A rental firm hires out floating monitoring buoys to irrigation districts and farmers. Many ponds have no gauge, no mains power and no staff nearby, so levels are guessed and pumps run dry or banks overtop. The customer needs a moored buoy that reports the water's level and temperature every hour over the public mobile network. The firm's server does the heavy calculation.

Units change hands each season. They are thrown into vans, dragged up concrete banks, set down hard and serviced at the waterside by one person. They must switch off from outside for transport, even in sunlight. Worn or broken parts should be replaceable singly. The buoy hangs on the firm's ropes by an 8 mm shackle. It is a middle-priced product.

The maker is a small outdoor-instrument firm with machining, sheet metal, welding, electronics and assembly. It buys from foundries, moulders of plastics and rubber, composite shops, finishers and catalogue suppliers.

| Need | Target or limit |
|---|---|
| Volume | 200 a year |
| Diameter, to pass bank gates | 700 mm at most |
| Height, for the van rack | 550 mm at most |
| Mass | 20 kg at most |
| Level, after processing | 5 cm RMS |
| Temperature reading | within 0.3 m of the surface |
| Supply | 12 V; 3 W while observing |
| Without sun | 7 days, hourly observations of 5 minutes |
| Air | -10 to +40 °C |
| Sealing | IP67 |
| Rope pull | 200 N, down or sideways |
| Set down or knocked | 3 g |
| Wind | 25 m/s without capsizing |
| Afloat between services | 9 months |
| Battery change on the bank | 30 minutes |

---

**What the pond and the van ask**

I plan on 18 kg. Setting down at 3 g then puts 18 × 9.81 × 3 ≈ 530 N on the lowest point; I use 540 N. Seven dark days need 168 × 5/60 h × 3 W = 42 Wh for observations. Sleep at no more than 20 mA and 3.3 V adds 11 Wh. With 85% conversion that is about 62 Wh.

**1. Measure level from the sky**

A pressure sensor on the bed needs a long cable, and silt buries it. A satellite receiver aboard needs neither, but its antenna must see the whole sky and stand at a known height above the water. The hull's waterplane is 0.28 m², so 1 kg more rope weight sinks it less than 4 mm. Motion sensors record the tilt.

**2. A wide ring with a pot through it**

A slim spar buoy is steady but too tall for the rack. I choose a 600 mm ring float with a watertight pot hanging in its middle, which puts the battery's centre 56 mm below the waterline.

Wind at 25 m/s presses about 375 Pa × 0.085 m² × 0.8 = 25 N, some 0.28 m above the eye: 7 N m. The 600 mm waterplane rights the buoy with about 1 N m a degree, so it heels about 7°. A 450 mm float gives 0.34 N m a degree and heels about 20°. At 700 mm, shell and foam gain about 1.6 kg and the gate's clearance is gone.

The float draws (18 - 4.7) kg / 0.243 m² ≈ 55 mm. A 200 N rope pull takes its deck under, so every opening above the deck needs full sealing too.

**3. A float that survives concrete**

The shell is 5 mm HDPE, rotomoulded. Blow moulding needs a dearer tool than 200 a year repays, and laminated glass fibre chips on banks. Closed-cell foam fills it, so a puncture does not sink it. Twenty-four blind stainless inserts are moulded in. Their flanges lie flush in the skin, so bolts clamp metal on metal and the plastic does not creep under them.

**4. Four panels, because the buoy turns**

On one rope the buoy yaws freely, so a single tilted panel would often face north. Four 5 W panels lie round the deck at 6°, which sheds water. Each has its own blocking diode, so the dome's shadow costs only the panels it falls on. In full sun the charger gives 1 A at 13.5 V, so a day's use of about 9 Wh takes some 40 minutes. Each laminate sits on a 2 mm aluminium plate held by four screws, so a cracked one is replaced alone.

**5. Battery: heavy, and vented outside**

Lithium iron phosphate saves weight but must not be charged below freezing. A sealed lead-acid block of 12 V and 12 Ah holds 144 Wh, over twice the need, and its 3.7 kg serves as ballast. It can give off hydrogen, so a hose leads from its lid to a separate vent with no opening into the housing. The controller stops charging above 50 °C.

**6. The pot**

The housing is A356 aluminium, sand-cast with 5 mm walls and a 6 mm floor, then milled, impregnated and powder coated. Die-casting tools do not pay at this volume, and a welded pot would need separate flanges, lugs and port bosses. Its 218 mm body hangs by a 250 mm square flange on four M10 bolts. The flange's corners reach the bolts while its sides leave the deck to the panels.

**7. Opening it over water**

A ring of screws would press the plastic dome at points, and screws get lost. A bought lever ring with a 40° V-band wedges the dome and housing flanges together. The O-ring, 4 mm cord in a 3 mm groove, is squeezed by a quarter; then the flanges meet, so the band cannot crush it further. I estimate 2 N/mm of clamping opposite the latch against the 1.6 N/mm the seal needs.

The dome is clear polycarbonate, 4 mm, thermoformed, with its rim turned. It passes radio and shows the status lamp. A 66 mm mast lifts the satellite antenna about 60 mm above the band, with just under 5 mm left to the dome.

**8. Mooring and landing**

A folded 304 strip, 80 × 4 mm, carries a DIN 580 M10 eye and shields the temperature probe.

- A 200 N downward pull bends its crown to 200 × 240 / (4 × 184) = 65 MPa at the eye's hole.
- Setting down at 540 N would give 176 MPa by the same sum. After 1 mm of bending, a rubber buffer meets the housing floor and takes a share.
- A 200 N side pull, 135 mm below the float, loads a bolt with 200 × 135 / (2 × 46) = 293 N. That is about 2 MPa on the plastic behind the insert's hexagon.

Set down bare, the buoy rests tilted on its eye and the float's rim, and its 18 kg can roll onto a hand or foot. So each comes with a loose stand: a plain car tyre, 185/65 R15, laid flat. The 340 mm strip drops into its 381 mm bore, the float lies on the sidewall, and the eye, 145 mm below the float, hangs about 40 mm off the ground. The buoy's centre of mass is then some 245 mm up and the tyre bears about 250 mm out, so it tips only on a slope near 45°.

**9. Layers inside, leads that reach**

From the floor up come the battery tray, the charger shelf with 90 g of silica gel, and a head. The head is the deck with its antennas and, hung beneath it, the control shelf. One of the four deck lugs stands 15° out of step, so shelves and deck fit one way only.

Panel leads enter in pairs through two M20 glands. The head's 420 mm lead lets it lie on the float still plugged in. Battery and probe leads pass the charger shelf in an open notch. A sealed two-pole button parts the charger from the battery and the load from both.

**Making**

- Rotomoulded: float. Poured: foam.
- Sand-cast and milled: housing.
- Thermoformed and turned: dome.
- Laser-cut, some folded: bridle, panel plates, tray, strap, shelves, deck, ground plane.
- From bar: mast, posts, float plugs.
- Cut from sheet: battery pads and cushion.
- Etched, placed and conformally coated: charger and control boards.
- Bought: lever ring, inserts, laminates, battery, radios, antennas, probe, glands, vents, switch, seals, buffer, eye, fasteners and the stand's tyre.

**Assembly and service**

1. Foam the float and weld its seven plugs.
2. Bolt on the mooring strip with its eye and buffer.
3. Fit the probe, lower the housing and bolt it down.
4. Fit glands, vents, switch and panels.
5. Load tray, posts, battery and strap; connect the gas hose.
6. Lower the charger shelf and plug in all leads.
7. Lower the head and fix four screws.
8. Fit seal, dome, band and lock pin.
9. Leak-test, float, and record the antenna's height above the water.

For service the buoy is set on its tyre. Four screws free the head. Six more, the charger's plugs and one hose clip free the battery.

**Check against the brief**

| Target | Verdict |
|---|---|
| 200 a year, middle price | processes suit the volume; not costed |
| Diameter, height | met as drawn: 600 of 700 mm and 456 of 550 mm; the yoke named below must stay within both |
| Mass | 18 kg planned against 20, not yet shown: the parts are to be added up with the yoke, and the first buoy weighed |
| Level 5 cm RMS | to be tested on a gauged pond |
| Temperature depth | met floating freely: about 150 mm; with the deck pulled under, to be tested |
| 12 V, 3 W | 12 V met; 3 W met by calculation: both radios at full power would take 2.9 / 0.85 = 3.4 W, so the controller runs them in turn, at 2.1 / 0.85 = 2.5 W; whether both fit into the 5 minutes is to be tested |
| 7 dark days | 62 of 144 Wh calculated; cold, aged battery to be tested |
| -10 to +40 °C | to be tested; charging pauses above 50 °C inside |
| IP67 | to be tested |
| 200 N rope pull | stresses low; missed sideways: a pull that lasts, 0.14 m below the centre of the water's drag, makes 28 N m against 1 N m a degree, far past the 11° where the deck's edge dips, and could roll the buoy over. Before release the rope must pull at the height of the float's underside, by a swinging yoke hinged at two opposite sides so that a downward pull stays central. Its hinges, a swing that clears the housing, what the buoy then lands on and room for it inside the tyre have to be worked out; both pulls are to be tried afloat |
| 3 g | to be tested |
| 25 m/s | about 7° heel calculated; to be tested afloat |
| 9 months | about 19 g of water estimated, gel holds 27 g; to be tested |
| Battery in 30 minutes | to be timed |
| 8 mm shackle | met: 25 mm eye |

Weak spots still open:

- The seal's margin opposite the latch is thin and depends on greased flanks. The clamping there must be measured with the grease washed out; below 1.6 N/mm, the ring needs a stronger latch or the seal a softer cord.
- The lock pin has no tether and can be dropped in the pond. A wire from its pull ring to the lever must be added; the model lacks it so far.
- The battery lies under everything else, the price of low ballast. If changing it takes over 30 minutes, the charger shelf must be made to lift out with the head.

Still to be tried is whether the tyre slides on a wet, sloping bank. Until then the buoy is serviced on level ground.

The model doesn't yet have the swinging yoke due before release: it still has the eye on the fixed mooring strip. It shows the buoy alone, without its loose tyre.

design.py (build123d, millimetres) builds the pieces and their assembly, and ends with product, the parts list, where each made piece names the folder of its shop programs. Its other words: bodies: what moves as one, the first standing still; joins: how the copies of a body hold; joints: a tree, each at 0 in the pose drawn; after: joints that move first; holds_by: the pair that keeps a setting, or hand, or load; flexible: thin and springy; stops: copies that meet at the end of a range; loops: pins that close a linkage; rocks: how it rocks; cables: drawn only; order: each copy with the way it comes from, and how far; show: about six seconds of the product at work; stands: false if it is held, hung or bolted down; comes_out: pulls right out; spins: how it spins; flexes: a piece that bends as the hinge; in_place: wound, tied or threaded where it sits; yearly: how many are made in a year; spec: the ratings, loads, sizes and flows of such a product; balances: it walks, flies, swims or balances. Part 1 of 2:

FILE: design.py
"""Moored, solar-powered buoy that reports a reservoir's level and temperature."""
import math
from functools import cache

from build123d import *


UP = (Align.CENTER, Align.CENTER, Align.MIN)
DOWN = (Align.CENTER, Align.CENTER, Align.MAX)
FLIP = Rot(180, 0, 0)
HEIGHT = 456
METACENTRE_Z = 520  # afloat it rocks about this point; the waterline is at 199
DRAFT = 1
CLEAR_M3, CLEAR_M4, CLEAR_M5, CLEAR_M6, CLEAR_M10 = 3.4, 4.5, 5.5, 6.6, 11
COARSE = {3: 0.5, 4: 0.7, 5: 0.8, 6: 1, 8: 1.25, 10: 1.5}  # ISO metric pitches
TAP_RUN_OUT = 5  # a blind thread's core hole goes this much deeper

# Float
FLOAT_D, FLOAT_Z, FLOAT_H, FLOAT_EDGE = 600, 145, 131, 10
FLOAT_WALL, FLOAT_BLEND = 5, 6
WELL_D = 224  # at the underside
SEAT_START, SEAT_SLOPE, SEAT_ANGLES, RIDGE_BLEND = 126, 6, (45, 135, 225, 315), 100
TROUGH_W, TROUGH_END, TROUGH_DEPTH, TROUGH_CORNER, TROUGH_DRAFT = 60, 210, 25, 14, 3  # under the panels
BEAD_AT, BEAD_R, BEAD_DEPTH = 235, 20, 8  # stiffens the underside
LANDS = (170, 272)  # radii of the underside's flats on either side of the bead: the highest places while it is foamed
FILL_ANGLE, FILL_D, PLUG_D, PLUG_T = 90, 25, 34, 2
AIR_ANGLES, AIR_D, AIR_PLUG_D = (30, 150, 270), 8, 14  # the air leaves each flat ahead of the foam, and last opposite the fill hole
INSERT_END, INSERT_CORNER, INSERT_FLANGE, INSERT_NECK = 2, 3, 2, 6  # its end is closed; its flange lies flush in the skin, and the neck ends under it
INSERTS = {5: (16, 8, 12, 15), 8: (24, 12, 17, 20), 10: (26, 15, 19, 24)}  # thread: flange, neck, hexagon body across flats, length; moulded in
FLOAT_TOP = FLOAT_Z + FLOAT_H

# Solar panels
PANEL_L, PANEL_W, PANEL_T, PANEL_AT = 278, 132, 2, 74
PANEL_INNER_CUT, PANEL_OUTER_CUT, PANEL_CORNER = (18, 18), (14, 26), 6
PANEL_SCREWS = (86, 262)
PANEL_SLOT = (9, 6.5)  # for the scatter of the moulding and its growth in the sun
LAMINATE = (118, 246, 1)
CELL_ROWS, CELL_COUNT, CELL_PITCH, CELL_GAP, CELL_T = 4, 18, (28.4, 13.4), (1.6, 0.8), 0.3
JUNCTION, JUNCTION_AT = (30, 40, 10), -15

# Housing; its heights count from the underside of the square flange
HOUSING_D, CAST_BLEND = 218, 4
HOUSING_WALL, HOUSING_DEPTH, HOUSING_FLOOR, HOUSING_EDGE = 5, 208, 6, 12
PUNT_D, PUNT_FOOT_D, PUNT_H = 86, 116, 14  # the floor's raised middle, over the mooring's buffer
FLANGE_W, FLANGE_T, FLANGE_CORNER, BOLT_CIRCLE, BOLT_HOLE, SPOT_D, SPOT_DEPTH = 250, 6, 8, 304, 12.5, 24, 0.5
PORT_Z, PORT_FACE, PORT_FACE_D, PORT_RISE = 35, 114, 32, 8
GLAND_ANGLES, VENT_ANGLE, GLAND_THREAD, VENT_THREAD, FINE_PITCH = (0, 180), -45, 20, 12, 1.5
TIE_OUT, TIE_ALONG, TIE_HOLE, TIE_W, TIE_T, TIE_HEAD = 119, 20, 4, 2.5, 1, 4.5  # two holes in each side of the flange, for the ties of the leads
VENT_CAP, VENT_BORE, VENT_SLIT = (17, 6), 6, (4, 1.5)
GAS_VENT_ANGLE, GAS_VENT_STUD = 60, 11  # the outlet of the battery's gas hose
SWITCH_ANGLE, SWITCH_THREAD, SWITCH_PITCH, SWITCH_L, SWITCH_TAGS = 90, 16, 1, 27, 6
GLAND_L, GLAND_STUD, LEAD_D, LEAD_PITCH = 27, 9, 5, 6.6
COLLAR_D, COLLAR_Z, COLLAR_SLOPE_Z = 231, 63, 57
RIM_D, RIM_Z, RIM_GRIP, RIM_FLANK, RIM_ANGLE = 254, 76, 15, 6, 20  # the two coned flanges that the band wedges: a 40 degree V-band profile
MOUTH_Z, MOUTH_D, EDGE_BREAK = 81, 212, 0.5
SPIGOT_D, SPIGOT_H, SPIGOT_PLAY = 248.2, 4.5, 0.8  # it centres the dome; the play takes the coat and the dome's shrinking in frost
SEAL_ID, SEAL_CORD, GROOVE_W, GROOVE_DEPTH = 232, 4, 5.4, 3  # face groove for a 232 x 4 O-ring, next to the band's grip
LUG_CIRCLE, LUG_W, LUG_Z, LUG_H, LUG_THREAD = 188, 16, 74, 20, 11
LUG_ANGLES = (45, 120, 225, 315)  # one stands out of step: turned any other way, a shelf lands on the lugs, 39 above the switch, and the deck's holes miss
PROBE_AT, PROBE_BOSS_D, PROBE_BOSS_H = (84, 0), 23, 6  # above the bridle, which guards it
TRAY_BOSS_D, TRAY_BOSS_H = 14, 17  # four on the floor, for the battery's tray
TAN_RIM = math.tan(math.radians(RIM_ANGLE))

# Dome
DOME_R, DOME_T, DOME_BLEND = 111, 4, 3
DOME_LIP_H = 4  # round the spigot; lip, seat and cone are turned
DOME_Z = FLOAT_TOP + MOUTH_Z
DOME_EDGE = RIM_Z + RIM_GRIP / 2 - MOUTH_Z
DOME_CONE_R = RIM_D / 2 - (DOME_T - DOME_EDGE) / TAN_RIM

# Band and its closure, a bought lever locking ring; angles are about the buoy's axis
BAND_D, BAND_LIP_D, BAND_T, BAND_BEND, BAND_GAP, GAP_ANGLE = 264, 246, 0.8, 1.6, 5, -107
BAND_FREE_D = 257  # across the lips: it is coiled open, and the lever draws it shut
BAND_BITE = 0.1  # how far the flanges spring each lip back
BAND_Z = FLOAT_TOP + RIM_Z
PIN_RADIUS, PIN_D, PIN_PLAY, PIVOT_FROM_GAP, HOOK_FROM_GAP, CRANK_ANGLE, LOCK_ANGLE = 137.5, 4, 0.05, 3, 4.5, 8.5, 37.5
EAR_R, EAR_H, EAR_FOOT_T, EAR_FOOT_ANGLE, EAR_BLEND, RIVET_ANGLES, RIVET_HOLE = 3.5, 8, 3.2, 7.8, 1.6, (3.3, 6), 2.6
HOOK_R, HOOK_BACK, HOOK_FOOT_ANGLE, HOOK_RIVET_ANGLES = 5, 8, 10.8, (5.3, 9)
HOOK_PIN_D, HOOK_SLOT_W, TAKE_UP, HOOK_NOSE, SET_SCREW_L = 6, 6.1, 3, 11, 10  # an M4 set screw moves the pin TAKE_UP either way
LEVER_W, LEVER_H, LEVER_SLOT, LEVER_ANGLE, LEVER_WINDOW_D, LEVER_WINDOW_AT, LEVER_HOLE = 10, 12, 8.4, 39, 32, 10, 4.1
LEVER_OPEN, LOCK_TRAVEL = 185, 14.5
LINK_W, LINK_T, LINK_SPAN, TENON_D, PEEN_D, PEEN_H = 8, 1.5, 12.4, 3, 4.5, 0.9
CLIP_WIRE, CLIP_BOW, RING_D, RING_WIRE, RING_DROP, RING_TURN = 1.4, 0.7, 24, 1.5, 13, 10
HOOK_ANGLE, PIVOT_ANGLE = GAP_ANGLE + HOOK_FROM_GAP, GAP_ANGLE - PIVOT_FROM_GAP

# Mooring bridle
BRIDLE_Z, BRIDLE_W, BRIDLE_T, BRIDLE_BEND, BRIDLE_SPAN, BRIDLE_L, BRIDLE_CORNER = 45, 80, 4, 5, 248, 340, 8
BRIDLE_BOLTS, BRIDLE_SLOT, BRIDLE_WINDOW = (304, 46), (12, 9.5), 26
BUFFER = (21, 80, 32)  # DIN 9835: bore, diameter, height; 1 under the floor, and the eye's stud 20

# Chassis
SHEET_T, SHEET_BEND, SHEET_CORNER = 2, 2, 4
SHELF_END, SHELF_SIDE, SHELF_GROMMET_AT = (85, 46), (20, 77), (-13, -58)
TONGUE_R, TONGUE_W = 95, 104  # the shelf's front reaches out between two lugs, and clocks it
NOTCH_AT, NOTCH_W, EDGING_T, EDGING_LEG = (28, -78), 18, 1.5, 2  # open to the wall, so that the shelf goes down past the battery's and the probe's leads
POSTS, POST_AF, LOWER_POST, UPPER_POST, POST_STUD, POST_THREAD = (96, 111), 10, 116, 70, 10, 11
BATTERY, BATTERY_TABS, BATTERY_PLAY = (151, 98, 95), (68, 50), 0.8  # 12 V 12 Ah block, each size within 1
TAB, TAB_Z, FUSE_HOLDER, FUSE_GRIP, FUSE_PINCH = (11, 6.3, 0.8), 4.2, (26, 13, 12), 7, 0.05  # 6.3 mm tabs
GAS_PORT_X, GAS_PORT_DROP, BARB_D, BARB_BEAD, BARB_BORE, BARB_L = 28, 7, 4, 4.8, 2.5, 9  # the nipple in the battery's lid; the gas vent has the same, for 4 mm hose
HOSE_D, HOSE_RUN, HOSE_BEND, HOSE_ELBOW = 7, 87, 20, 7  # it rises this far from the axis, between the shelves and the wall
HOSE_CLIP_T, HOSE_CLIP_W, HOSE_CLIP_EAR, HOSE_CLIP_BITE, HOSE_CLIP_AT = 0.6, 5, 4, 0.2, 3
DRIER, DRIER_EAR = (68, 66, 31), 10  # 90 g of silica gel
LIP_W, LIP_H, LIP_RELIEF = 74, 12, 3
STRAP_W, STRAP_L, STRAP_SCREWS, PAD, CUSHION_T, CUSHION_SQUEEZE = 30, 146, 128, (28, 90, 2), 10, 3.2
CLINCH_M4_HOLE, STANDOFF_HOLE, STANDOFF_H = 5.4, 4.2, 8
BOARD, BOARD_CORNER, BOARD_HOLES, BOARD_HOLE_D, BOARD_X = (90, 70, 1.6), 3, (80, 60), 3.2, -35
MODULE, MODULE_HOLES, MODULE_X, MODULE_Y = (60, 40, 1.6), (52, 32), 48, 22
MODULE_PLUG_X, MODULE_JACK_X, JACK_H, RECEIVER_JACKS, MODEM_JACKS = -24, 22, 10, (0,), (-6, 6)
CHARGER_PLUGS = {"J1": (-38, 9), "J2": (-38, -9), "J3": (38, 9), "J4": (38, -9), "J5": (22, -28), "J6": (24, 28), "J7": (-2, -28), "J8": (5, 28)}
CONTROL_PLUGS = {"J1": (22, -28), "J2": (38, 11), "J3": (38, -11), "J4": (6, 28)}
PLUG_H, PLUG_PITCH, WIRE_D = 7, 2.5, 1.4  # JST XH

# Deck and what stands on it
DECK_D, DECK_T = 200, 3
MAST_D, MAST_H, MAST_THREAD = 30, 66, 14
GROUND_D, ANTENNA_D, ANTENNA_SIDE, ANTENNA_SHOULDER, ANTENNA_H, ANTENNA_SCREWS = 84, 92, 12, 5, 26, 66
ANTENNA_JACK, JACK_HOLE = (11, -27), 12
MAIN_AERIAL, MAIN_AERIAL_AT, AERIAL_NECK = (40, 56, 7), (-64, -18), (12, 16)
BAR_AERIAL, BAR_AERIAL_AT, AERIAL_HOLE = (78, 22, 8), (2, -52), 10
GROMMET_AT, GROMMET_HOLE = (82, 16), 14
LAMP_AT, LAMP_HOLE = (-24, 58), 5.1

DECK_Z = FLOAT_TOP + LUG_Z
DECK_TOP = DECK_Z + DECK_T
UPPER_SHELF_Z = DECK_Z - UPPER_POST - SHEET_T
TRAY_Z = FLOAT_TOP - HOUSING_DEPTH + HOUSING_FLOOR + TRAY_BOSS_H
LOWER_SHELF_Z = TRAY_Z + SHEET_T + LOWER_POST
BATTERY_Z = TRAY_Z + SHEET_T + PAD[2]
STRAP_H = PAD[2] + BATTERY[2] + CUSHION_T - CUSHION_SQUEEZE + SHEET_T
LIP_X, STRAP_SPAN = BATTERY[0] / 2 + BATTERY_PLAY, BATTERY[1] + 2 * (BATTERY_PLAY + SHEET_T)
ANTENNA_Z = DECK_TOP + MAST_H + SHEET_T
GAS_PORT_Z = BATTERY[2] - GAS_PORT_DROP


def tan(degrees):
    return math.tan(math.radians(degrees))


def polar(radius, degrees):
    return radius * math.cos(math.radians(degrees)), radius * math.sin(math.radians(degrees))


def corners(pitch, centre=(0, 0)):
    """The four points of a rectangular pattern."""
    return [(centre[0] + i * pitch[0] / 2, centre[1] + j * pitch[1] / 2) for i in (-1, 1) for j in (-1, 1)]


def near(shapes, *points):
    """Of these vertices or edges, the one nearest to each point."""
    return [shapes.sort_by_distance(point)[0] for point in points]


def tapped(d, depth):
    """What a drill and a tap take out of a blind hole, down from z = 0."""
    with BuildPart() as part:
        Cylinder(d / 2, depth, align=DOWN)
        Cylinder((d - COARSE[d]) / 2, depth + TAP_RUN_OUT, align=DOWN)
    return part.part


def seat(angle):
    """The middle of a panel's seat on the float; x runs down the slope."""
    return Rot(0, 0, angle) * Pos(SEAT_START, 0, FLOAT_H) * Rot(0, SEAT_SLOPE, 0) * Pos(PANEL_AT, 0, 0)


def port(angle):
    """The face of a boss on the housing's wall; z points outward."""
    return Rot(0, 0, angle) * Pos(PORT_FACE, 0, PORT_Z) * Rot(0, 90, 0)


def on_band(angle):
    """A pin of the closure; x points outward."""
    return Rot(0, 0, angle) * Pos(PIN_RADIUS, 0, BAND_Z)


def from_pin(radius, angle):
    """A point about the buoy's axis, seen from a pin of the closure."""
    x, y = polar(radius, angle)
    return x - PIN_RADIUS, y


PANEL_INSERTS = [seat(a) * Pos(*p) for a in SEAT_ANGLES for p in corners(PANEL_SCREWS)]
FLANGE_INSERTS = [Pos(*polar(BOLT_CIRCLE / 2, a), FLOAT_H) for a in range(0, 360, 90)]
BRIDLE_INSERTS = [Pos(*p) * FLIP for p in corners(BRIDLE_BOLTS)]
INSERT_PLACES = {5: PANEL_INSERTS, 8: BRIDLE_INSERTS, 10: FLANGE_INSERTS}
TIE_HOLES = [(Rot(0, 0, a) * Pos(TIE_OUT, side * TIE_ALONG)).position for a in SEAT_ANGLES for side in (1, -1)]
GAS_PORT = Pos(GAS_PORT_X, BATTERY[1] / 2, GAS_PORT_Z) * Rot(0, 90, 0) * Rot(-90, 0, 0)  # on the battery; z points outward
FILL_AT = polar(LANDS[0], FILL_ANGLE)
AIR_HOLES = [polar(radius, a) for radius in LANDS for a in AIR_ANGLES]
DECK_SCREWS = [polar(LUG_CIRCLE / 2, a) for a in LUG_ANGLES]
BOARD_STUDS = corners(BOARD_HOLES, (BOARD_X, 0))
RECEIVER_STUDS, MODEM_STUDS = (corners(MODULE_HOLES, (MODULE_X, y)) for y in (MODULE_Y, -MODULE_Y))
DRIER_STUDS = [MODEM_STUDS[0], RECEIVER_STUDS[-1]]
ANTENNA_STUDS = [polar(ANTENNA_SCREWS / 2, a) for a in (30, 150, 250)]
MAIN_AERIAL_LEAD = (MAIN_AERIAL_AT[0], MAIN_AERIAL_AT[1] + (MAIN_AERIAL[1] + AERIAL_NECK[1]) / 2)
EARS = [(PIVOT_ANGLE, -1), (PIVOT_ANGLE - LOCK_ANGLE, 1)]  # each ear's pin, and the way its foot points
RIVETS = [HOOK_ANGLE + a for a in HOOK_RIVET_ANGLES] + [angle + way * a for angle, way in EARS for a in RIVET_ANGLES]
HOOK, KNEE = polar(PIN_RADIUS, HOOK_ANGLE), polar(PIN_RADIUS, PIVOT_ANGLE - CRANK_ANGLE)
LINK_PITCH = math.dist(HOOK, KNEE)


# Float and panels

@cache
def trough(wall):
    """The hollow under a panel for its junction box and lead; it drains into the well."""
    with BuildPart() as part:
        with BuildSketch(Plane.XY.offset(FLOAT_H - TROUGH_DEPTH - wall)):
            with Locations((TROUGH_END * 0.6, 0)):
                RectangleRounded(TROUGH_END * 0.8 + 2 * wall, TROUGH_W + 2 * wall, TROUGH_CORNER + wall)
        extrude(amount=2 * TROUGH_DEPTH, taper=-TROUGH_DRAFT)
        fillet(part.edges().group_by(Axis.Z)[0], FLOAT_BLEND + wall)
    return part.part


@cache
def insert_room(thread, wall):
    """An insert, with the wall that builds up round it; its corners are round, so that they start no crack."""
    flange, neck, across, length = INSERTS[thread]
    with BuildPart() as part:
        Cylinder(flange / 2 + wall, INSERT_FLANGE + wall, align=DOWN)
        fillet(part.edges().group_by(Axis.Z)[0], EDGE_BREAK + wall)
        with BuildSketch(Plane.XY.offset(-length - wall)) as body:
            RegularPolygon(across / 2 + wall, 6, major_radius=False)
            fillet(body.vertices(), INSERT_CORNER + wall)
        extrude(amount=length - INSERT_NECK + 2 * wall)
        fillet(part.edges().group_by(Axis.Z)[0], INSERT_END + wall)
        Cylinder(neck / 2, INSERT_NECK, align=DOWN)
    return part.part


@cache
def float_hull(wall=0):
    """The float's outer shape; with a wall, the room inside it."""
    inner, outer, lean = WELL_D / 2 + wall, FLOAT_D / 2 - wall, FLOAT_H * tan(DRAFT)
    with BuildPart() as part:
        with BuildSketch(Plane.XZ.rotated((0, 0, SEAT_ANGLES[0]))) as section:
            Polygon((inner, wall), (outer, wall), (outer - 2 * lean, wall + 2 * FLOAT_H), (inner + 2 * lean, wall + 2 * FLOAT_H), align=None)
            with Locations((BEAD_AT, BEAD_DEPTH - BEAD_R)):
                Circle(BEAD_R + wall, mode=Mode.SUBTRACT)
            fillet(section.vertices().group_by(Axis.Y)[0], FLOAT_EDGE - wall)
        revolve(axis=Axis.Z)
        for angle in SEAT_ANGLES:
            split(bisect_by=Plane(seat(angle)).offset(-wall), keep=Keep.BOTTOM)
        fillet(part.edges().filter_by(GeomType.LINE).filter_by(lambda e: e.length > FLOAT_H and e.center().Z > FLOAT_H * 0.75), RIDGE_BLEND - wall)
        split(bisect_by=Plane.XY.offset(FLOAT_H - wall), keep=Keep.BOTTOM)
        rim = [e for e in part.edges() if all(math.hypot(p.X, p.Y) > outer - 2 * lean and p.Z > FLOAT_H / 2 for p in (e @ 0, e @ 1))]
        fillet(rim, FLOAT_EDGE - wall)
        with Locations(*[Rot(0, 0, a) for a in SEAT_ANGLES]):
            add(trough(wall), mode=Mode.SUBTRACT)
        if not wall:
            fillet(sharp_edges(part.part), FLOAT_WALL)
    return part.part


@cache
def float_body(wall=0):
    """The same, as it forms round the inserts."""
    with BuildPart() as part:
        add(float_hull(wall))
        for thread, places in INSERT_PLACES.items():
            with Locations(*places):
                add(insert_room(thread, wall), mode=Mode.SUBTRACT)
    return part.part


def sharp_edges(body):
    """Edges whose faces meet at more than 30 degrees."""
    faces = {}
    for face in body.faces():
        for edge in face.edges():
            faces.setdefault(edge, []).append(face)
    return [e for e, f in faces.items() if len(f) == 2 and f[0].normal_at(e @ 0.5).get_angle(f[1].normal_at(e @ 0.5)) > 30]


def make_float():
    with BuildPart() as part:
        add(float_body())
        add(float_body(FLOAT_WALL), mode=Mode.SUBTRACT)
        with Locations(FILL_AT):
            Cylinder(FILL_D / 2, 4 * FLOAT_WALL, mode=Mode.SUBTRACT)
        with Locations(*AIR_HOLES):
            Cylinder(AIR_D / 2, 4 * FLOAT_WALL, mode=Mode.SUBTRACT)
    return part.part


def make_foam_core():
    return float_body(FLOAT_WALL)


def make_fill_plug(hole=FILL_D, head=PLUG_D):
    with BuildPart() as part:
        Cylinder(head / 2, PLUG_T, align=DOWN)
        Cylinder(hole / 2, FLOAT_WALL, align=UP)
        chamfer(part.edges().sort_by(Axis.Z)[-1], EDGE_BREAK)
    return part.part


def make_air_plug():
    return make_fill_plug(AIR_D, AIR_PLUG_D)


def make_insert(thread):
    """Blind; the plastic closes round its hexagon body and its neck, so it can neither turn nor pull out. The bolt clamps the work to its flange, metal on metal."""
    with BuildPart() as part:
        add(insert_room(thread, 0))
        Cylinder(thread / 2, INSERTS[thread][-1] - INSERT_END, align=DOWN, mode=Mode.SUBTRACT)
    return part.part


def make_panel_plate():
    x, y = PANEL_W / 2, PANEL_L / 2
    side = [(x, y - PANEL_OUTER_CUT[1]), (x - PANEL_OUTER_CUT[0], y), (PANEL_INNER_CUT[0] - x, y), (-x, y - PANEL_INNER_CUT[1])]
    with BuildPart() as part:
        with BuildSketch() as plan:
            Polygon(*side, *[(u, -v) for u, v in reversed(side)], align=None)
            fillet(plan.vertices(), PANEL_CORNER)
            with Locations(*corners(PANEL_SCREWS)):
                SlotOverall(*PANEL_SLOT, rotation=90, mode=Mode.SUBTRACT)
            with Locations((JUNCTION_AT, 0)):
                RectangleRounded(JUNCTION[0] + 4, JUNCTION[1] + 4, SHEET_CORNER, mode=Mode.SUBTRACT)
        extrude(amount=PANEL_T)
    return part.part


def make_laminate():
    with BuildPart() as part:
        Box(*LAMINATE, align=UP)
        with BuildSketch():
            with Locations((JUNCTION_AT, 0)):
                RectangleRounded(*JUNCTION[:2], 3)
        extrude(amount=-JUNCTION[2])
    return part.part


def make_cells():
    """The laminate's 72 cells, with the ribbons that string them."""
    with BuildPart() as part:
        with BuildSketch():
            with GridLocations(*CELL_PITCH, CELL_ROWS, CELL_COUNT):
                Rectangle(CELL_PITCH[0] - CELL_GAP[0], CELL_PITCH[1] - CELL_GAP[1])
            with GridLocations(CELL_PITCH[0], 0, CELL_ROWS, 1):
                Rectangle(2, CELL_PITCH[1] * (CELL_COUNT - 1))
            with GridLocations(0, CELL_PITCH[1] * (CELL_COUNT - 1), 1, 2):
                Rectangle(CELL_PITCH[0] * (CELL_ROWS - 1), 2)
        extrude(amount=CELL_T)
    return part.part


def make_panel_screw():
    """M5 x 12 hexagon screw with captive spring and plain washers."""
    with BuildPart() as part:
        Cylinder(6, 1, align=UP)
        Cylinder(4.5, 2.3, align=UP)
        with BuildSketch(Plane.XY.offset(2.3)):
            RegularPolygon(4, 6, major_radius=False)
        extrude(amount=3.5)
        Cylinder(2.5, 12 - 2.3, align=DOWN)
    return part.part


def hat(length, span, height, width, t, bend):
    """A strip bent to a hat: the crown's outside on z = 0, the feet's at z = height."""
    a, b = span / 2, length / 2
    half = [(a, 0), (a, height - t), (b, height - t), (b, height), (a - t, height), (a - t, t)]
    with BuildPart() as part:
        with BuildSketch(Plane.XZ) as section:
            Polygon(*half, *[(-x, z) for x, z in reversed(half)], align=None)
            for points, radius in (((half[0], half[4]), bend + t), ((half[1], half[5]), bend)):
                fillet(near(section.vertices(), *[(s * x, z) for x, z in points for s in (1, -1)]), radius)
        extrude(amount=width / 2, both=True)
    return part.part


def make_bridle():
    with BuildPart() as part:
        add(hat(BRIDLE_L, BRIDLE_SPAN, FLOAT_Z - BRIDLE_Z, BRIDLE_W, BRIDLE_T, BRIDLE_BEND))
        fillet(part.edges().filter_by(Axis.Z).filter_by(lambda e: abs(e.center().X) > BRIDLE_L / 2 - 1), BRIDLE_CORNER)
        Hole(CLEAR_M10 / 2)
        with GridLocations(2 * PROBE_AT[0], 0, 2, 1):
            Hole(BRIDLE_WINDOW / 2)
        with BuildSketch(), Locations(*corners(BRIDLE_BOLTS)):
            SlotOverall(*BRIDLE_SLOT)
        extrude(amount=FLOAT_Z - BRIDLE_Z, mode=Mode.SUBTRACT)
    return part.part


def make_mooring_eye():
    """DIN 580 M10, hanging; it takes an 8 mm shackle."""
    with BuildPart() as part:
        Cone(9, 12.5, 9, align=DOWN)
        with Locations(Pos(0, 0, -22.5) * Rot(90, 0, 0)):
            Torus(17.5, 4.95)
        Cylinder(5, 17, align=UP)
    return part.part


# Housing, dome and what goes through the wall

@cache
def port_boss(stock=0):
    with BuildPart() as part:
        with Locations((0, 0, stock)):
            Cone(PORT_FACE_D / 2 + PORT_RISE, PORT_FACE_D / 2 - stock, PORT_RISE + stock, align=DOWN)
    return part.part


def floor_boss(d, height):
    r, lean = d / 2, height * tan(3 * DRAFT)
    with BuildPart() as part:
        with BuildSketch(Plane.XZ) as section:
            Polygon((0, -1), (r + CAST_BLEND + lean, -1), (r + CAST_BLEND + lean, 0), (r + lean, 0), (r, height), (0, height), align=None)
            fillet(near(section.vertices(), (r + lean, 0)), CAST_BLEND - 1)
        revolve(axis=Axis.Z)
    return part.part


def floor_line(wall):
    """The corners of the floor's underside from the axis outward; with a wall, of its top."""
    z, shift = wall - HOUSING_DEPTH, wall * math.tan(math.atan2(PUNT_H, (PUNT_FOOT_D - PUNT_D) / 2) / 2)
    return [(0, z + PUNT_H), (PUNT_D / 2 + shift, z + PUNT_H), (PUNT_FOOT_D / 2 + shift, z)]


@cache
def housing_room(stock=0):
    """The inside of the casting, with the deck's four lugs and the bosses for the tray and the probe."""
    r, floor = HOUSING_D / 2 - HOUSING_WALL, HOUSING_FLOOR - HOUSING_DEPTH
    low = r + floor * tan(DRAFT)
    with BuildSketch() as opening:
        Circle(r)
        with Locations(*[Rot(0, 0, a) * Pos(LUG_CIRCLE / 2 + LUG_W, 0) for a in LUG_ANGLES]):
            SlotCenterToCenter(2 * LUG_W, LUG_W, mode=Mode.SUBTRACT)
        fillet(opening.vertices().filter_by(lambda v: math.hypot(v.X, v.Y) > r - 1 and abs(v.Y) > 1), CAST_BLEND)
    with BuildPart() as lugs:
        tip = (LUG_CIRCLE - LUG_W) / 2
        with BuildSketch(Plane.XZ):
            Polygon((tip - 1, LUG_Z + stock), (tip - 1, LUG_Z - LUG_H), (r + 1, LUG_Z - LUG_H - r + tip), (r + 1, LUG_Z + stock), align=None)
        revolve(axis=Axis.Z)
        extrude(opening.sketch, amount=2 * MOUTH_Z, mode=Mode.SUBTRACT)
    with BuildPart() as part:
        with BuildSketch(Plane.XZ) as section:
            Polygon(*floor_line(HOUSING_FLOOR), (low, floor), (r, 0), (r, MOUTH_Z + stock), (0, MOUTH_Z + stock), align=None)
            fillet(near(section.vertices(), (low, floor), *floor_line(HOUSING_FLOOR)[1:]), HOUSING_EDGE - HOUSING_WALL)
        revolve(axis=Axis.Z)
        add(lugs.part, mode=Mode.SUBTRACT)
        with Locations((*PROBE_AT, floor)):
            add(floor_boss(PROBE_BOSS_D, PROBE_BOSS_H), mode=Mode.SUBTRACT)
        with Locations(*[(*p, floor) for p in corners(POSTS)]):
            add(floor_boss(TRAY_BOSS_D, TRAY_BOSS_H + stock), mode=Mode.SUBTRACT)
    return part.part


def housing_body(rim, stock=0):
    """The outside of the casting; rim is its outline from the collar up to the axis."""
    r, low = HOUSING_D / 2, HOUSING_D / 2 - HOUSING_DEPTH * tan(DRAFT)
    with BuildPart() as part:
        with BuildSketch(Plane.XZ) as section:
            Polygon(*floor_line(0), (low, -HOUSING_DEPTH), (r, 0), (r + 2 * CAST_BLEND, 0), (r + 2 * CAST_BLEND, FLANGE_T),
                    (r, FLANGE_T), (r, COLLAR_SLOPE_Z), (COLLAR_D / 2, COLLAR_Z), *rim, align=None)
            fillet(near(section.vertices(), (low, -HOUSING_DEPTH)), HOUSING_EDGE)
            fillet(near(section.vertices(), (r, 0), (r, FLANGE_T), (r, COLLAR_SLOPE_Z), *floor_line(0)[1:]), CAST_BLEND)
        revolve(axis=Axis.Z)
        with BuildSketch(Plane.XY.offset(FLANGE_T)):
            RectangleRounded(FLANGE_W, FLANGE_W, FLANGE_CORNER, rotation=SEAT_ANGLES[0])
        extrude(amount=-FLANGE_T, taper=DRAFT)
        with Locations(*[port(a) for a in (*GLAND_ANGLES, VENT_ANGLE, GAS_VENT_ANGLE, SWITCH_ANGLE)]):
            add(port_boss(stock))
        fillet([e for e in part.edges() if e.geom_type not in (GeomType.CIRCLE, GeomType.LINE) and e.center().Z > 2 * FLANGE_T], CAST_BLEND)
    return part.part


def make_housing():
    r, edge = RIM_D / 2, RIM_Z - RIM_GRIP / 2
    root, spigot, shoulder = edge - RIM_FLANK * TAN_RIM, SPIGOT_D / 2, MOUTH_Z - SPIGOT_H
    rim = [(COLLAR_D / 2, root), (r - RIM_FLANK, root), (r, edge), (r, shoulder), (spigot, shoulder), (spigot, MOUTH_Z - EDGE_BREAK),
           (spigot - EDGE_BREAK, MOUTH_Z), (0, MOUTH_Z)]
    with BuildPart() as part:
        add(housing_body(rim))
        add(housing_room(), mode=Mode.SUBTRACT)
        with BuildSketch(Plane.XZ):
            mouth = MOUTH_D / 2
            Polygon((0, LUG_Z), (mouth, LUG_Z), (mouth, MOUTH_Z - EDGE_BREAK), (mouth + EDGE_BREAK, MOUTH_Z), (0, MOUTH_Z), align=None)
            with Locations((SEAL_ID / 2, MOUTH_Z)):
                Rectangle(GROOVE_W, GROOVE_DEPTH, align=(Align.MIN, Align.MAX))
        revolve(axis=Axis.Z, mode=Mode.SUBTRACT)
        with Locations(*[(*p, LUG_Z) for p in DECK_SCREWS], *[(*p, TRAY_Z - FLOAT_TOP) for p in corners(POSTS)]):
            add(tapped(5, LUG_THREAD), mode=Mode.SUBTRACT)
        with Locations(*TIE_HOLES):
            Cylinder(TIE_HOLE / 2, FLANGE_T, align=UP, mode=Mode.SUBTRACT)
        with Locations((0, 0, FLANGE_T)), PolarLocations(BOLT_CIRCLE / 2, len(FLANGE_INSERTS)):
            CounterBoreHole(BOLT_HOLE / 2, SPOT_D / 2, SPOT_DEPTH, FLANGE_T)
        for angles, thread in ((GLAND_ANGLES, GLAND_THREAD), ((VENT_ANGLE, GAS_VENT_ANGLE), VENT_THREAD), ((SWITCH_ANGLE,), SWITCH_THREAD)):
            with Locations(*[port(a) for a in angles]):
                Cylinder(thread / 2, 3 * HOUSING_WALL, align=DOWN, mode=Mode.SUBTRACT)
        with Locations(Pos(*PROBE_AT, -HOUSING_DEPTH) * FLIP):
            CounterBoreHole(VENT_THREAD / 2, SPOT_D / 2, SPOT_DEPTH, HOUSING_FLOOR + 2 * PROBE_BOSS_H)
    return part.part


def dome_section(wall, rim):
    """Half the section of all that lies under the dome's outside (wall 0) or inside; rim is its outline from the flange's level down."""
    centre, radius, level = HEIGHT - DOME_R - DOME_Z, DOME_R - wall, DOME_T - wall
    with BuildSketch() as section:
        with Locations((0, centre)):
            Circle(radius)
        with Locations((0, level)):
            Rectangle(DOME_R, DOME_R, align=Align.MIN, mode=Mode.INTERSECT)
        Polygon((0, rim[-1][1]), *reversed(rim), (0, level), align=None)
        fillet(near(section.vertices(), (radius, level)), DOME_BLEND + wall)
    return section.sketch


def make_dome():
    r, bore = RIM_D / 2, (SPIGOT_D + SPIGOT_PLAY) / 2
    with BuildPart() as part:  # its wall is drawn at the mean; forming leaves the crown thinner and the foot thicker
        with BuildSketch(Plane.XZ):
            add(dome_section(0, [(DOME_CONE_R, DOME_T), (r, DOME_EDGE), (r, -DOME_LIP_H)]))
            add(dome_section(DOME_T, [(bore, 0), (bore, EDGE_BREAK - DOME_LIP_H), (bore + EDGE_BREAK, -DOME_LIP_H)]), mode=Mode.SUBTRACT)
        revolve(axis=Axis.Z)
    return part.part


def make_o_ring(bore, cord):
    with BuildPart() as part:
        Torus((bore + cord) / 2, cord / 2)
    return part.part


def hexagon(across, z, height):
    with BuildPart() as part:
        with BuildSketch(Plane.XY.offset(z)):
            RegularPolygon(across / 2, 6, major_radius=False)
        extrude(amount=height)
    return part.part


def make_gland():
    with BuildPart() as part:
        Cylinder(GLAND_THREAD / 2, GLAND_STUD, align=DOWN)
        Cylinder(14, 3, align=UP)
        add(hexagon(24, 3, 5))
        Cylinder(10, 10, align=UP)
        with Locations((0, 0, 10)):
            Cylinder(11, GLAND_L - 10, align=UP)
        fillet(part.edges().sort_by(Axis.Z)[-1], 4.5)
        add(hexagon(22.5, 10, 11))
        with GridLocations(0, LEAD_PITCH, 1, 2):
            Hole(LEAD_D / 2 + 0.1)
    return part.part


def vent_body(stud):
    """A cap with six slits round its foot, on a threaded stud."""
    with BuildPart() as part:
        Cylinder(VENT_THREAD / 2, stud, align=DOWN)
        Cylinder(VENT_CAP[0] / 2, VENT_CAP[1], align=UP)
        fillet(part.edges().sort_by(Axis.Z)[-1], 2)
        with Locations((0, 0, VENT_SLIT[1])), PolarLocations(VENT_CAP[0] / 2, 6):
            Box(2 * VENT_SLIT[0], *VENT_SLIT, align=UP, mode=Mode.SUBTRACT)
    return part.part


def make_vent():
    with BuildPart() as part:
        add(vent_body(GLAND_STUD))
        with Locations((0, 0, 2 * VENT_SLIT[1])):
            Cylinder(VENT_BORE / 2, 2 * GLAND_STUD, align=DOWN, mode=Mode.SUBTRACT)
    return part.part


def barb():
    """A nipple for the gas hose, from z = 0 up."""
    r, bead, bore = BARB_D / 2, BARB_BEAD / 2, BARB_BORE / 2
    with BuildPart() as part:
        with BuildSketch(Plane.XZ):
            Polygon((bore, 0), (r, 0), (r, BARB_L * 2 / 3), (bead, BARB_L * 2 / 3), (r - 0.2, BARB_L), (bore, BARB_L), align=None)
        revolve(axis=Axis.Z)
    return part.part


def make_gas_vent():
    """It lets the battery's gas out, and has no opening into the housing; its membrane lies between bore and slits."""
    with BuildPart() as part:
        add(vent_body(GAS_VENT_STUD))
        with Locations(Pos(0, 0, -GAS_VENT_STUD) * FLIP):
            add(barb())
        with Locations((0, 0, VENT_SLIT[1])):
            Cylinder(VENT_CAP[0] / 2 - VENT_SLIT[0] + EDGE_BREAK, VENT_SLIT[1], align=UP, mode=Mode.SUBTRACT)
            Cylinder(BARB_BORE / 2, 2 * GAS_VENT_STUD, align=DOWN, mode=Mode.SUBTRACT)
    return part.part


def make_gas_hose():
    """From the battery's nipple up the wall to the gas vent; its heights count from the nipple."""
    rise, foot = FLOAT_TOP + PORT_Z - BATTERY_Z - GAS_PORT_Z, math.sqrt(HOSE_RUN ** 2 - GAS_PORT_X ** 2)
    top = [(*polar(radius, GAS_VENT_ANGLE), rise) for radius in (HOSE_RUN, PORT_FACE - GAS_VENT_STUD)]
    with BuildPart() as part:
        with BuildLine() as way:
            FilletPolyline((GAS_PORT_X, BATTERY[1] / 2, 0), (GAS_PORT_X, foot, 0), *top, radius=(HOSE_BEND, HOSE_ELBOW))
        with BuildSketch(Plane(way.wire() @ 0, z_dir=way.wire() % 0)):
            Circle(HOSE_D / 2)
            Circle(BARB_D / 2, mode=Mode.SUBTRACT)
        sweep(path=way.wire())
    return part.part


def make_hose_clip():
    """A spring band with two ears, which point to -x; it is drawn a little into the hose."""
    r = (HOSE_D - HOSE_CLIP_BITE) / 2
    with BuildPart() as part:
        with BuildSketch():
            Circle(r + HOSE_CLIP_T)
            with PolarLocations(r + HOSE_CLIP_EAR / 2, 2, 150, 120):
                Rectangle(HOSE_CLIP_EAR, HOSE_CLIP_T)
            Circle(r, mode=Mode.SUBTRACT)
        extrude(amount=HOSE_CLIP_W / 2, both=True)
    return part.part


def make_tie():
    """Through a hole in the flange, and round its edge and a lead; x points outward from the hole."""
    inner, outer = TIE_HOLE / 2 - TIE_T / 2, FLANGE_W / 2 - TIE_OUT + LEAD_D + 2
    with BuildPart() as part:
        with BuildSketch(Plane.XZ) as loop:
            Polygon((inner, 0), (outer - LEAD_D, -LEAD_D), (outer, -LEAD_D), (outer, LEAD_D / 2), (FLANGE_W / 2 - TIE_OUT, FLANGE_T), (inner, FLANGE_T), align=None)
            room = loop.face()
            offset(amount=TIE_T)
            add(room, mode=Mode.SUBTRACT)
        extrude(amount=TIE_W / 2, both=True)
        with Locations((inner + TIE_T, 0, FLANGE_T)):
            Box(TIE_HEAD, TIE_HEAD, TIE_HEAD - TIE_T, align=UP)
    return part.part


def make_switch():
    with BuildPart() as part:
        Cylinder(SWITCH_THREAD / 2, 14, align=DOWN)
        Cylinder(7, SWITCH_L - 6, align=DOWN)
        add(hexagon(19, 0, 3))
        Cylinder(6, 4.5, align=UP)
        fillet(part.edges().sort_by(Axis.Z)[-1], 1)
        with GridLocations(SWITCH_TAGS, SWITCH_TAGS, 2, 2):
            Box(2.8, 0.5, SWITCH_L, align=DOWN)
    return part.part


def make_probe():
    with BuildPart() as part:
        Cylinder(VENT_THREAD / 2, 13, align=DOWN)
        Cylinder(3, 18, align=UP)
        fillet(part.edges().sort_by(Axis.Z)[-1], 2.5)
        Cylinder(10, 1.5, align=UP)
        add(hexagon(17, 1.5, 6))
    return part.part


# Band and closure

def band_section(wall):
    """The wedge inside the band; with a wall, its outside."""
    r, lip = BAND_D / 2 - BAND_T + wall, BAND_LIP_D / 2 + wall * math.sin(math.radians(RIM_ANGLE))
    half = lambda x: RIM_GRIP / 2 - BAND_BITE + (RIM_D / 2 - x) * TAN_RIM + wall / math.cos(math.radians(RIM_ANGLE))
    root = BAND_LIP_D / 2, RIM_GRIP / 2 - BAND_BITE + (RIM_D - BAND_LIP_D) / 2 * TAN_RIM
    ends = [root, (root[0], -root[1])] if wall else []
    with BuildSketch() as section:
        Polygon((lip, -half(lip)), (r, -half(r)), (r, half(r)), (lip, half(lip)), *ends, align=None)
        fillet(section.vertices().group_by(Axis.X)[-1], BAND_BEND + wall)
    return section.sketch


def make_band():
    with BuildPart() as part:
        with BuildSketch(Plane.XZ):
            add(band_section(BAND_T))
            add(band_section(0), mode=Mode.SUBTRACT)
        revolve(axis=Axis.Z)
        with Locations((BAND_D / 2, 0)):
            Box(BAND_D / 4, BAND_GAP, 3 * RIM_GRIP, mode=Mode.SUBTRACT)
        with Locations(*[Rot(0, 0, a - GAP_ANGLE) * Pos(BAND_D / 2, 0) * Rot(0, 90, 0) for a in RIVETS]):
            Cylinder(RIVET_HOLE / 2, 4 * BAND_T, mode=Mode.SUBTRACT)
    return part.part


def beside_pin(radius, y):
    """A point about the buoy's axis that lies y along the band from a pin of the closure."""
    return math.sqrt(radius * radius - y * y) - PIN_RADIUS, y


def ear_foot(heel, ankle, angle):
    """The outline of a foot that fits the band; the buoy's axis lies at -PIN_RADIUS in x."""
    inner, outer = BAND_D / 2, BAND_D / 2 + EAR_FOOT_T
    with BuildLine() as foot:
        RadiusArc(ankle, from_pin(outer, angle), -outer)
        Line(from_pin(outer, angle), from_pin(inner, angle))
        RadiusArc(from_pin(inner, angle), heel, inner)
    return foot.line


def ear_plan():
    heel, ankle = beside_pin(BAND_D / 2, -EAR_R), beside_pin(BAND_D / 2 + EAR_FOOT_T, EAR_R)
    with BuildSketch() as plan:
        with BuildLine():
            Line(heel, (0, -EAR_R))
            ThreePointArc((0, -EAR_R), (EAR_R, 0), (0, EAR_R))
            Line((0, EAR_R), ankle)
            add(ear_foot(heel, ankle, EAR_FOOT_ANGLE))
        make_face()
        fillet(near(plan.vertices(), ankle), EAR_BLEND)
    return plan.sketch


def hook_plan():
    heel, ankle = beside_pin(BAND_D / 2, -HOOK_NOSE), beside_pin(BAND_D / 2 + EAR_FOOT_T, HOOK_BACK)
    with BuildSketch() as plan:
        with BuildLine():
            Polyline(heel, (HOOK_R, -HOOK_NOSE), (HOOK_R, HOOK_BACK), ankle)
            add(ear_foot(heel, ankle, HOOK_FOOT_ANGLE))
        make_face()
        fillet(near(plan.vertices(), ankle, (HOOK_R, -HOOK_NOSE)), EAR_BLEND)
        fillet(near(plan.vertices(), (HOOK_R, HOOK_BACK)), HOOK_R)
        SlotCenterToCenter(2 * TAKE_UP, HOOK_SLOT_W, rotation=90, mode=Mode.SUBTRACT)
    return plan.sketch


def rivet_places(angles):
    return [Pos(*from_pin(BAND_D / 2, a)) * Rot(0, 0, a) * Rot(0, 90, 0) for a in angles]


def make_ear():
    """It carries the lever's pivot; a second one takes the lock pin."""
    with BuildPart() as part:
        extrude(ear_plan(), amount=EAR_H / 2, both=True)
        Hole(PIN_D / 2)
        with Locations(*rivet_places(RIVET_ANGLES)):
            Cylinder(RIVET_HOLE / 2, 4 * EAR_FOOT_T, mode=Mode.SUBTRACT)
    return part.part


def make_hook_ear():
    """The links pull the hook pin against a set screw in its nose, which sets the band's tension."""
    with BuildPart() as part:
        extrude(hook_plan(), amount=EAR_H / 2, both=True)
        with Locations(Rot(90, 0, 0)):
            Cylinder(4 / 2, HOOK_NOSE, align=UP, mode=Mode.SUBTRACT)
        with Locations(*rivet_places(HOOK_RIVET_ANGLES)):
            Cylinder(RIVET_HOLE / 2, 4 * EAR_FOOT_T, mode=Mode.SUBTRACT)
    return part.part


def on_lever(angle, outward=0):
    """A point of the lever, so many degrees from its pivot."""
    return from_pin(PIN_RADIUS + outward, LEVER_ANGLE / 2 - angle)


def lever_plan():
    with BuildSketch() as plan:
        with BuildLine(mode=Mode.PRIVATE) as spine:
            ThreePointArc(on_lever(0), (0, 0), on_lever(LEVER_ANGLE))
        SlotArc(spine.wire(), LEVER_W)
    return plan.sketch


def make_lever():
    """A curved channel; shut, its back lies on the lock ear."""
    with BuildPart() as part:
        extrude(lever_plan(), amount=LEVER_H / 2, both=True)
        with Locations((-PIN_RADIUS, 0)):
            Cylinder(PIN_RADIUS + EAR_R, LEVER_SLOT, mode=Mode.SUBTRACT)
        with Locations(on_lever(0, LEVER_WINDOW_AT)):
            Cylinder(LEVER_WINDOW_D / 2, LEVER_SLOT, mode=Mode.SUBTRACT)
        with Locations(on_lever(0), on_lever(LOCK_ANGLE)):
            Hole(LEVER_HOLE / 2)
        with Locations(on_lever(CRANK_ANGLE)):
            Hole(PIN_D / 2)
    return part.part


def make_link():
    with BuildPart() as part:
        with BuildSketch():
            SlotCenterToCenter(LINK_PITCH, LINK_W)
            with GridLocations(LINK_PITCH, 0, 2, 1):
                Circle(TENON_D / 2, mode=Mode.SUBTRACT)
        extrude(amount=LINK_T)
    return part.part


def peened_pin(d):
    """A shouldered pin whose tenons are peened over the links."""
    span = LINK_SPAN + 2 * LINK_T
    with BuildPart() as part:
        Cylinder((d - PIN_PLAY) / 2, LINK_SPAN)
        Cylinder((TENON_D - PIN_PLAY) / 2, span)
        with Locations(*[(0, 0, s * (span + PEEN_H) / 2) for s in (1, -1)]):
            Cylinder(PEEN_D / 2, PEEN_H)
    return part.part


def make_link_pin():
    return peened_pin(PIN_D)


def make_hook_pin():
    return peened_pin(HOOK_PIN_D)


def make_lock_pin():
    """A hairpin of spring wire: its two bows spring 0.5 a side past the lever's hole and hold about 7 N; the ring hangs in its eye."""
    leg, top, eye = (PIN_D - CLIP_WIRE) / 2, LEVER_H / 2, -RING_DROP - (RING_WIRE + CLIP_WIRE) / 2
    side = [(leg, top + 4.5), (leg + CLIP_BOW, top + 1.7), (leg, top + 0.3), (leg, eye + 6.5), (leg + 1.1, eye + 4), (leg + 1.1, eye)]
    with BuildPart() as part:
        with BuildLine(Plane.YZ) as wire:
            FilletPolyline(*side, *[(-y, z) for y, z in reversed(side)], radius=1.5)
        with BuildSketch(Plane(wire.wire() @ 0, z_dir=wire.wire() % 0)):
            Circle(CLIP_WIRE / 2)
        sweep(path=wire.wire())
    return part.part


# Chassis

def shelf_plan():
    """The outline that passes between the housing's lugs."""
    quarter = [SHELF_END, SHELF_SIDE]
    half = [*quarter, *[(-x, y) for x, y in reversed(quarter)]]
    with BuildSketch() as plan:
        Polygon(*half, *[(-x, -y) for x, y in half], align=None)
        fillet(plan.vertices(), SHEET_CORNER)
        with Locations(*corners(POSTS)):
            Circle(CLEAR_M5 / 2, mode=Mode.SUBTRACT)
    return plan.sketch


def notch(wall=0):
    """The way of the battery's and the probe's leads, from the shelf's front edge; with a wall, so much wider all round."""
    with BuildSketch() as plan:
        with Locations((NOTCH_AT[0], NOTCH_AT[1] - NOTCH_W / 2)):
            SlotCenterToCenter(NOTCH_W, NOTCH_W + 2 * wall, rotation=90)
    return plan.sketch


def make_shelf():
    """With its tongue it passes the lugs one way round only."""
    with BuildPart() as part:
        with BuildSketch() as plan:
            Circle(TONGUE_R)
            Rectangle(TONGUE_W, TONGUE_R, align=(Align.CENTER, Align.MAX), mode=Mode.INTERSECT)
            fillet(plan.vertices().filter_by(lambda v: abs(v.X) > NOTCH_W), SHEET_CORNER)
            add(shelf_plan())
            with Locations(*corners(POSTS)):
                Circle(CLEAR_M5 / 2, mode=Mode.SUBTRACT)
            with Locations(SHELF_GROMMET_AT):
                Circle(GROMMET_HOLE / 2, mode=Mode.SUBTRACT)
            add(notch(), mode=Mode.SUBTRACT)
            with Locations(*BOARD_STUDS, *RECEIVER_STUDS, *MODEM_STUDS):
                Circle(STANDOFF_HOLE / 2, mode=Mode.SUBTRACT)
        extrude(amount=SHEET_T)
    return part.part


def make_edging():
    """A rubber channel that lines the notch."""
    with BuildPart() as part:
        with BuildSketch(Plane.XY.offset(-EDGING_T)):
            add(notch(EDGING_LEG))
            add(notch(-EDGING_T), mode=Mode.SUBTRACT)
        extrude(amount=SHEET_T + 2 * EDGING_T)
        with BuildSketch():
            add(notch(2 * EDGING_LEG))
            add(notch(), mode=Mode.SUBTRACT)
        extrude(amount=SHEET_T, mode=Mode.SUBTRACT)
        Cylinder(TONGUE_R, 4 * SHEET_T, mode=Mode.INTERSECT)
    return part.part


def tray_plan():
    """The tray's floor, up to where its two lips begin to bend."""
    with BuildSketch() as plan:
        add(shelf_plan())
        with GridLocations(0, STRAP_SCREWS, 1, 2):
            Circle(CLINCH_M4_HOLE / 2, mode=Mode.SUBTRACT)
        with GridLocations(2 * SHELF_END[0], 0, 2, 1):
            Rectangle(2 * (SHELF_END[0] - LIP_X + SHEET_BEND), LIP_W + 2 * LIP_RELIEF, mode=Mode.SUBTRACT)
        with GridLocations(2 * (LIP_X - SHEET_BEND), LIP_W + LIP_RELIEF, 2, 2):
            SlotOverall(2 * LIP_RELIEF, LIP_RELIEF, mode=Mode.SUBTRACT)
    return plan.sketch


def make_tray():
    x, t = LIP_X, SHEET_T
    with BuildPart() as part:
        with BuildSketch(Plane.XZ) as section:
            Polygon((-x - t, 0), (x + t, 0), (x + t, LIP_H), (x, LIP_H), (x, t), (-x, t), (-x, LIP_H), (-x - t, LIP_H), align=None)
            fillet(near(section.vertices(), (x + t, 0), (-x - t, 0)), SHEET_BEND + t)
            fillet(near(section.vertices(), (x, t), (-x, t)), SHEET_BEND)
        extrude(amount=LIP_W / 2, both=True)
        extrude(tray_plan(), amount=t)
    return part.part


def make_strap():
    with BuildPart() as part:
        add(hat(STRAP_L, STRAP_SPAN, STRAP_H, STRAP_W, SHEET_T, SHEET_BEND))
        fillet(part.edges().filter_by(Axis.Z).filter_by(lambda e: abs(e.center().X) > STRAP_L / 2 - 1), SHEET_CORNER)
        with GridLocations(STRAP_SCREWS, 0, 2, 1):
            Hole(CLEAR_M4 / 2, STRAP_L)
    return part.part


def make_pad(t=PAD[2]):
    with BuildPart() as part:
        with BuildSketch():
            RectangleRounded(*PAD[:2], SHEET_CORNER)
        extrude(amount=t)
    return part.part


def make_cushion():
    return make_pad(CUSHION_T)


def make_post(length):
    """M5 stud below, M5 hole above."""
    with BuildPart() as part:
        Cylinder(5 / 2, POST_STUD, align=DOWN)
        chamfer(part.edges().sort_by(Axis.Z)[0], EDGE_BREAK)
        add(hexagon(POST_AF, 0, length))
        with Locations((0, 0, length)):
            add(tapped(5, POST_THREAD), mode=Mode.SUBTRACT)
    return part.part


def make_lower_post():
    return make_post(LOWER_POST)


def make_upper_post():
    return make_post(UPPER_POST)

def make_battery():
    """The valves of its six cells open into one duct in the lid, which ends in the nipple."""
    with BuildPart() as part:
        with BuildSketch():
            RectangleRounded(*BATTERY[:2], 4)
        extrude(amount=BATTERY[2])
        with Locations(*[(BATTERY_TABS[0], s * BATTERY_TABS[1] / 2, BATTERY[2]) for s in (1, -1)]):
            Box(3, TAB[1], TAB_Z, align=UP)
            with Locations((1.5 - TAB[0] / 2, 0, TAB_Z)):
                Box(*TAB, align=UP)
        with Locations(GAS_PORT):
            add(barb())
    return part.part


def make_fuse():
    """A sealed holder whose receptacle is pushed onto the battery's positive tab; the tab's tip is at x = 0."""
    with BuildPart() as part:
        with BuildSketch(), Locations((FUSE_GRIP - FUSE_HOLDER[0] / 2, 0)):
            RectangleRounded(*FUSE_HOLDER[:2], 2)
        extrude(amount=FUSE_HOLDER[2])
        chamfer(part.edges().group_by(Axis.Z)[-1], 1)
        with Locations((TAB[0] / 2, 0, TAB_Z)):
            Box(*TAB[:2], TAB[2] - FUSE_PINCH, align=UP, mode=Mode.SUBTRACT)
    return part.part


def bare_board(size, holes):
    with BuildPart() as part:
        with BuildSketch():
            RectangleRounded(*size[:2], BOARD_CORNER)
            with Locations(*corners(holes)):
                Circle(BOARD_HOLE_D / 2, mode=Mode.SUBTRACT)
        extrude(amount=size[2])
    return part.part


def make_charger_board():
    return bare_board(BOARD, BOARD_HOLES)


def make_control_board():
    return bare_board(BOARD, BOARD_HOLES)


def make_module(can, jacks):
    """A radio module: shield can, keyed socket, card or cell holder, and SMA jacks."""
    with BuildPart() as part:
        add(bare_board(MODULE, MODULE_HOLES))
        with Locations((0, 0, MODULE[2])):
            with Locations((0, 5)):
                Box(*can, 2.5, align=UP)
            with Locations((0, -13)):
                Box(14, 10, 1.5, align=UP)
            with Locations((MODULE_PLUG_X, 0)):
                Box(6, 12.5, PLUG_H, align=UP)
            with Locations(*[(MODULE_JACK_X, y) for y in jacks]):
                Box(6.4, 6.4, 2, align=UP)
                Cylinder(3.1, JACK_H, align=UP)
    return part.part


def make_drier():
    """A slotted cassette; its two ears lie on standoffs."""
    ears = [(x - MODULE_X, y) for x, y in DRIER_STUDS]
    with BuildPart() as part:
        with BuildSketch(Plane.XY.offset(SHEET_T + EDGE_BREAK - STANDOFF_H)):
            RectangleRounded(*DRIER[:2], BOARD_CORNER)
        extrude(amount=DRIER[2])
        with Locations(part.faces().sort_by(Axis.Z)[-1]), GridLocations(5, 0, 11, 1):
            Box(2, DRIER[1] - DRIER_EAR, 2, mode=Mode.SUBTRACT)
        with BuildSketch(), Locations(*ears):
            SlotOverall(2 * DRIER_EAR, DRIER_EAR, rotation=90)
            Circle(BOARD_HOLE_D / 2, mode=Mode.SUBTRACT)
        extrude(amount=MODULE[2])
    return part.part


# Deck and antennas

def deck_plan():
    with BuildSketch() as plan:
        Circle(DECK_D / 2)
        for points, d in (([(0, 0)], CLEAR_M6), (DECK_SCREWS + corners(POSTS), CLEAR_M5), ([MAIN_AERIAL_LEAD, BAR_AERIAL_AT], AERIAL_HOLE),
                          ([GROMMET_AT], GROMMET_HOLE), ([LAMP_AT], LAMP_HOLE)):
            with Locations(*points):
                Circle(d / 2, mode=Mode.SUBTRACT)
    return plan.sketch


def make_deck():
    with BuildPart() as part:
        extrude(deck_plan(), amount=DECK_T)
    return part.part


def make_mast():
    with BuildPart() as part:
        Cylinder(MAST_D / 2, MAST_H, align=UP)
        chamfer(part.edges().filter_by(GeomType.CIRCLE), EDGE_BREAK)
        with Locations(FLIP, Pos(0, 0, MAST_H)):
            add(tapped(6, MAST_THREAD), mode=Mode.SUBTRACT)
    return part.part


def make_ground_plane():
    with BuildPart() as part:
        with BuildSketch():
            Circle(GROUND_D / 2)
            for points, d in (([(0, 0)], CLEAR_M6), (ANTENNA_STUDS, CLEAR_M3), ([ANTENNA_JACK], JACK_HOLE)):
                with Locations(*points):
                    Circle(d / 2, mode=Mode.SUBTRACT)
        extrude(amount=SHEET_T)
    return part.part


def make_antenna():
    with BuildPart() as part:
        with BuildSketch(Plane.XZ) as section:
            Polygon((0, 0), (ANTENNA_D / 2, 0), (ANTENNA_D / 2, ANTENNA_SIDE), (ANTENNA_D / 2 - ANTENNA_SHOULDER, ANTENNA_SIDE), (ANTENNA_D / 5, ANTENNA_H), (0, ANTENNA_H), align=None)
            fillet(near(section.vertices(), (ANTENNA_D / 2, ANTENNA_SIDE)), 2)
            fillet(near(section.vertices(), (ANTENNA_D / 5, ANTENNA_H)), 40)
        revolve(axis=Axis.Z)
        Cylinder(8, 5, align=UP, mode=Mode.SUBTRACT)
        with Locations(*ANTENNA_STUDS):
            Cylinder(3 / 2, 8, align=UP, mode=Mode.SUBTRACT)
        with Locations(ANTENNA_JACK):
            add(hexagon(8, -12, 8))  # SMA plug
            Cylinder(3.1, 12, align=DOWN)
    return part.part


def make_main_aerial():
    with BuildPart() as part:
        with BuildSketch():
            RectangleRounded(*MAIN_AERIAL[:2], 2)
            with Locations((0, (MAIN_AERIAL[1] + AERIAL_NECK[1]) / 2)):
                Rectangle(*AERIAL_NECK)
        extrude(amount=MAIN_AERIAL[2])
        chamfer(part.edges().group_by(Axis.Z)[-1], 1)
    return part.part


def make_bar_aerial():
    with BuildPart() as part:
        with BuildSketch():
            RectangleRounded(*BAR_AERIAL[:2], 2)
        extrude(amount=BAR_AERIAL[2])
        chamfer(part.edges().group_by(Axis.Z)[-1], 1)
    return part.part


def make_grommet(t):
    with BuildPart() as part:
        with Locations((0, 0, -2), (0, 0, t)):
            Cylinder(GROMMET_HOLE / 2 + 1, 2, align=UP)
        Cylinder(GROMMET_HOLE / 2, t, align=UP)
        Hole(GROMMET_HOLE / 2 - 2)
    return part.part


def make_lamp():
    with BuildPart() as part:
        Cylinder(2.5, 8.6, align=UP)
        fillet(part.edges().sort_by(Axis.Z)[-1], 2.4)
        Cylinder(2.9, 1, align=UP)
        with GridLocations(2.54, 0, 2, 1):
            Box(0.5, 0.5, 4, align=DOWN)
    return part.part


# Standard fasteners

def make_screw(d, length, head_d, head_h, recess):
    """Pan or button head; recess is the width of its drive."""
    with BuildPart() as part:
        Cylinder(head_d / 2, head_h, align=UP)
        fillet(part.edges().sort_by(Axis.Z)[-1], head_h * 0.6)
        add(hexagon(recess, head_h * 0.4, head_h), mode=Mode.SUBTRACT)
        Cylinder(d / 2, length, align=DOWN)
    return part.part


def make_bolt(d, length, across, head_h):
    with BuildPart() as part:
        add(hexagon(across, 0, head_h))
        Cone(across / 2 + head_h * 1.7, across / 2, head_h, align=UP, mode=Mode.INTERSECT)
        Cylinder(d / 2, length, align=DOWN)
    return part.part


def make_nut(d, across, height, collar):
    with BuildPart() as part:
        add(hexagon(across, 0, height))
        Cylinder(across * 0.47, height + collar, align=UP)
        Hole(d / 2)
    return part.part


def make_sleeve(bore, outside, height):
    with BuildPart() as part:
        Cylinder(outside / 2, height, align=UP)
        Hole(bore / 2)
    return part.part


def make_set_screw(d, length, key):
    with BuildPart() as part:
        Cylinder(d / 2, length, align=DOWN)
        chamfer(part.edges().sort_by(Axis.Z)[0], COARSE[d])
        add(hexagon(key, -key, key), mode=Mode.SUBTRACT)
    return part.part


def make_grooved_pin(d, length):
    with BuildPart() as part:
        Cylinder(d / 2, length)
        chamfer(part.edges().filter_by(GeomType.CIRCLE), 0.3)
        Cylinder(d / 2 + 0.04, length / 3)
    return part.part


def make_clinch_nut():
    with BuildPart() as part:
        Cylinder(7.9 / 2, 2, align=UP)
        Cylinder(CLINCH_M4_HOLE / 2, 0.9, align=DOWN)
        Hole(4 / 2)
    return part.part


def make_rivet(d, grip):
    with BuildPart() as part:
        with BuildSketch(Plane.XZ):
            with BuildLine():
                Polyline((d * 0.87, 0), (d / 2, 0), (d / 2, -grip), (d * 0.87, -grip))
                RadiusArc((d * 0.87, -grip), (0, -grip - d * 0.6), d)
                Line((0, -grip - d * 0.6), (0, d * 0.6))
                RadiusArc((0, d * 0.6), (d * 0.87, 0), d)
            make_face()
        revolve(axis=Axis.Z)
    return part.part


ON_FLOAT, ON_HOUSING = Pos(0, 0, FLOAT_Z), Pos(0, 0, FLOAT_TOP)
SEATS = [ON_FLOAT * seat(a) for a in SEAT_ANGLES]
PIVOT, LOCK = polar(PIN_RADIUS, PIVOT_ANGLE), polar(PIN_RADIUS, PIVOT_ANGLE - LOCK_ANGLE)
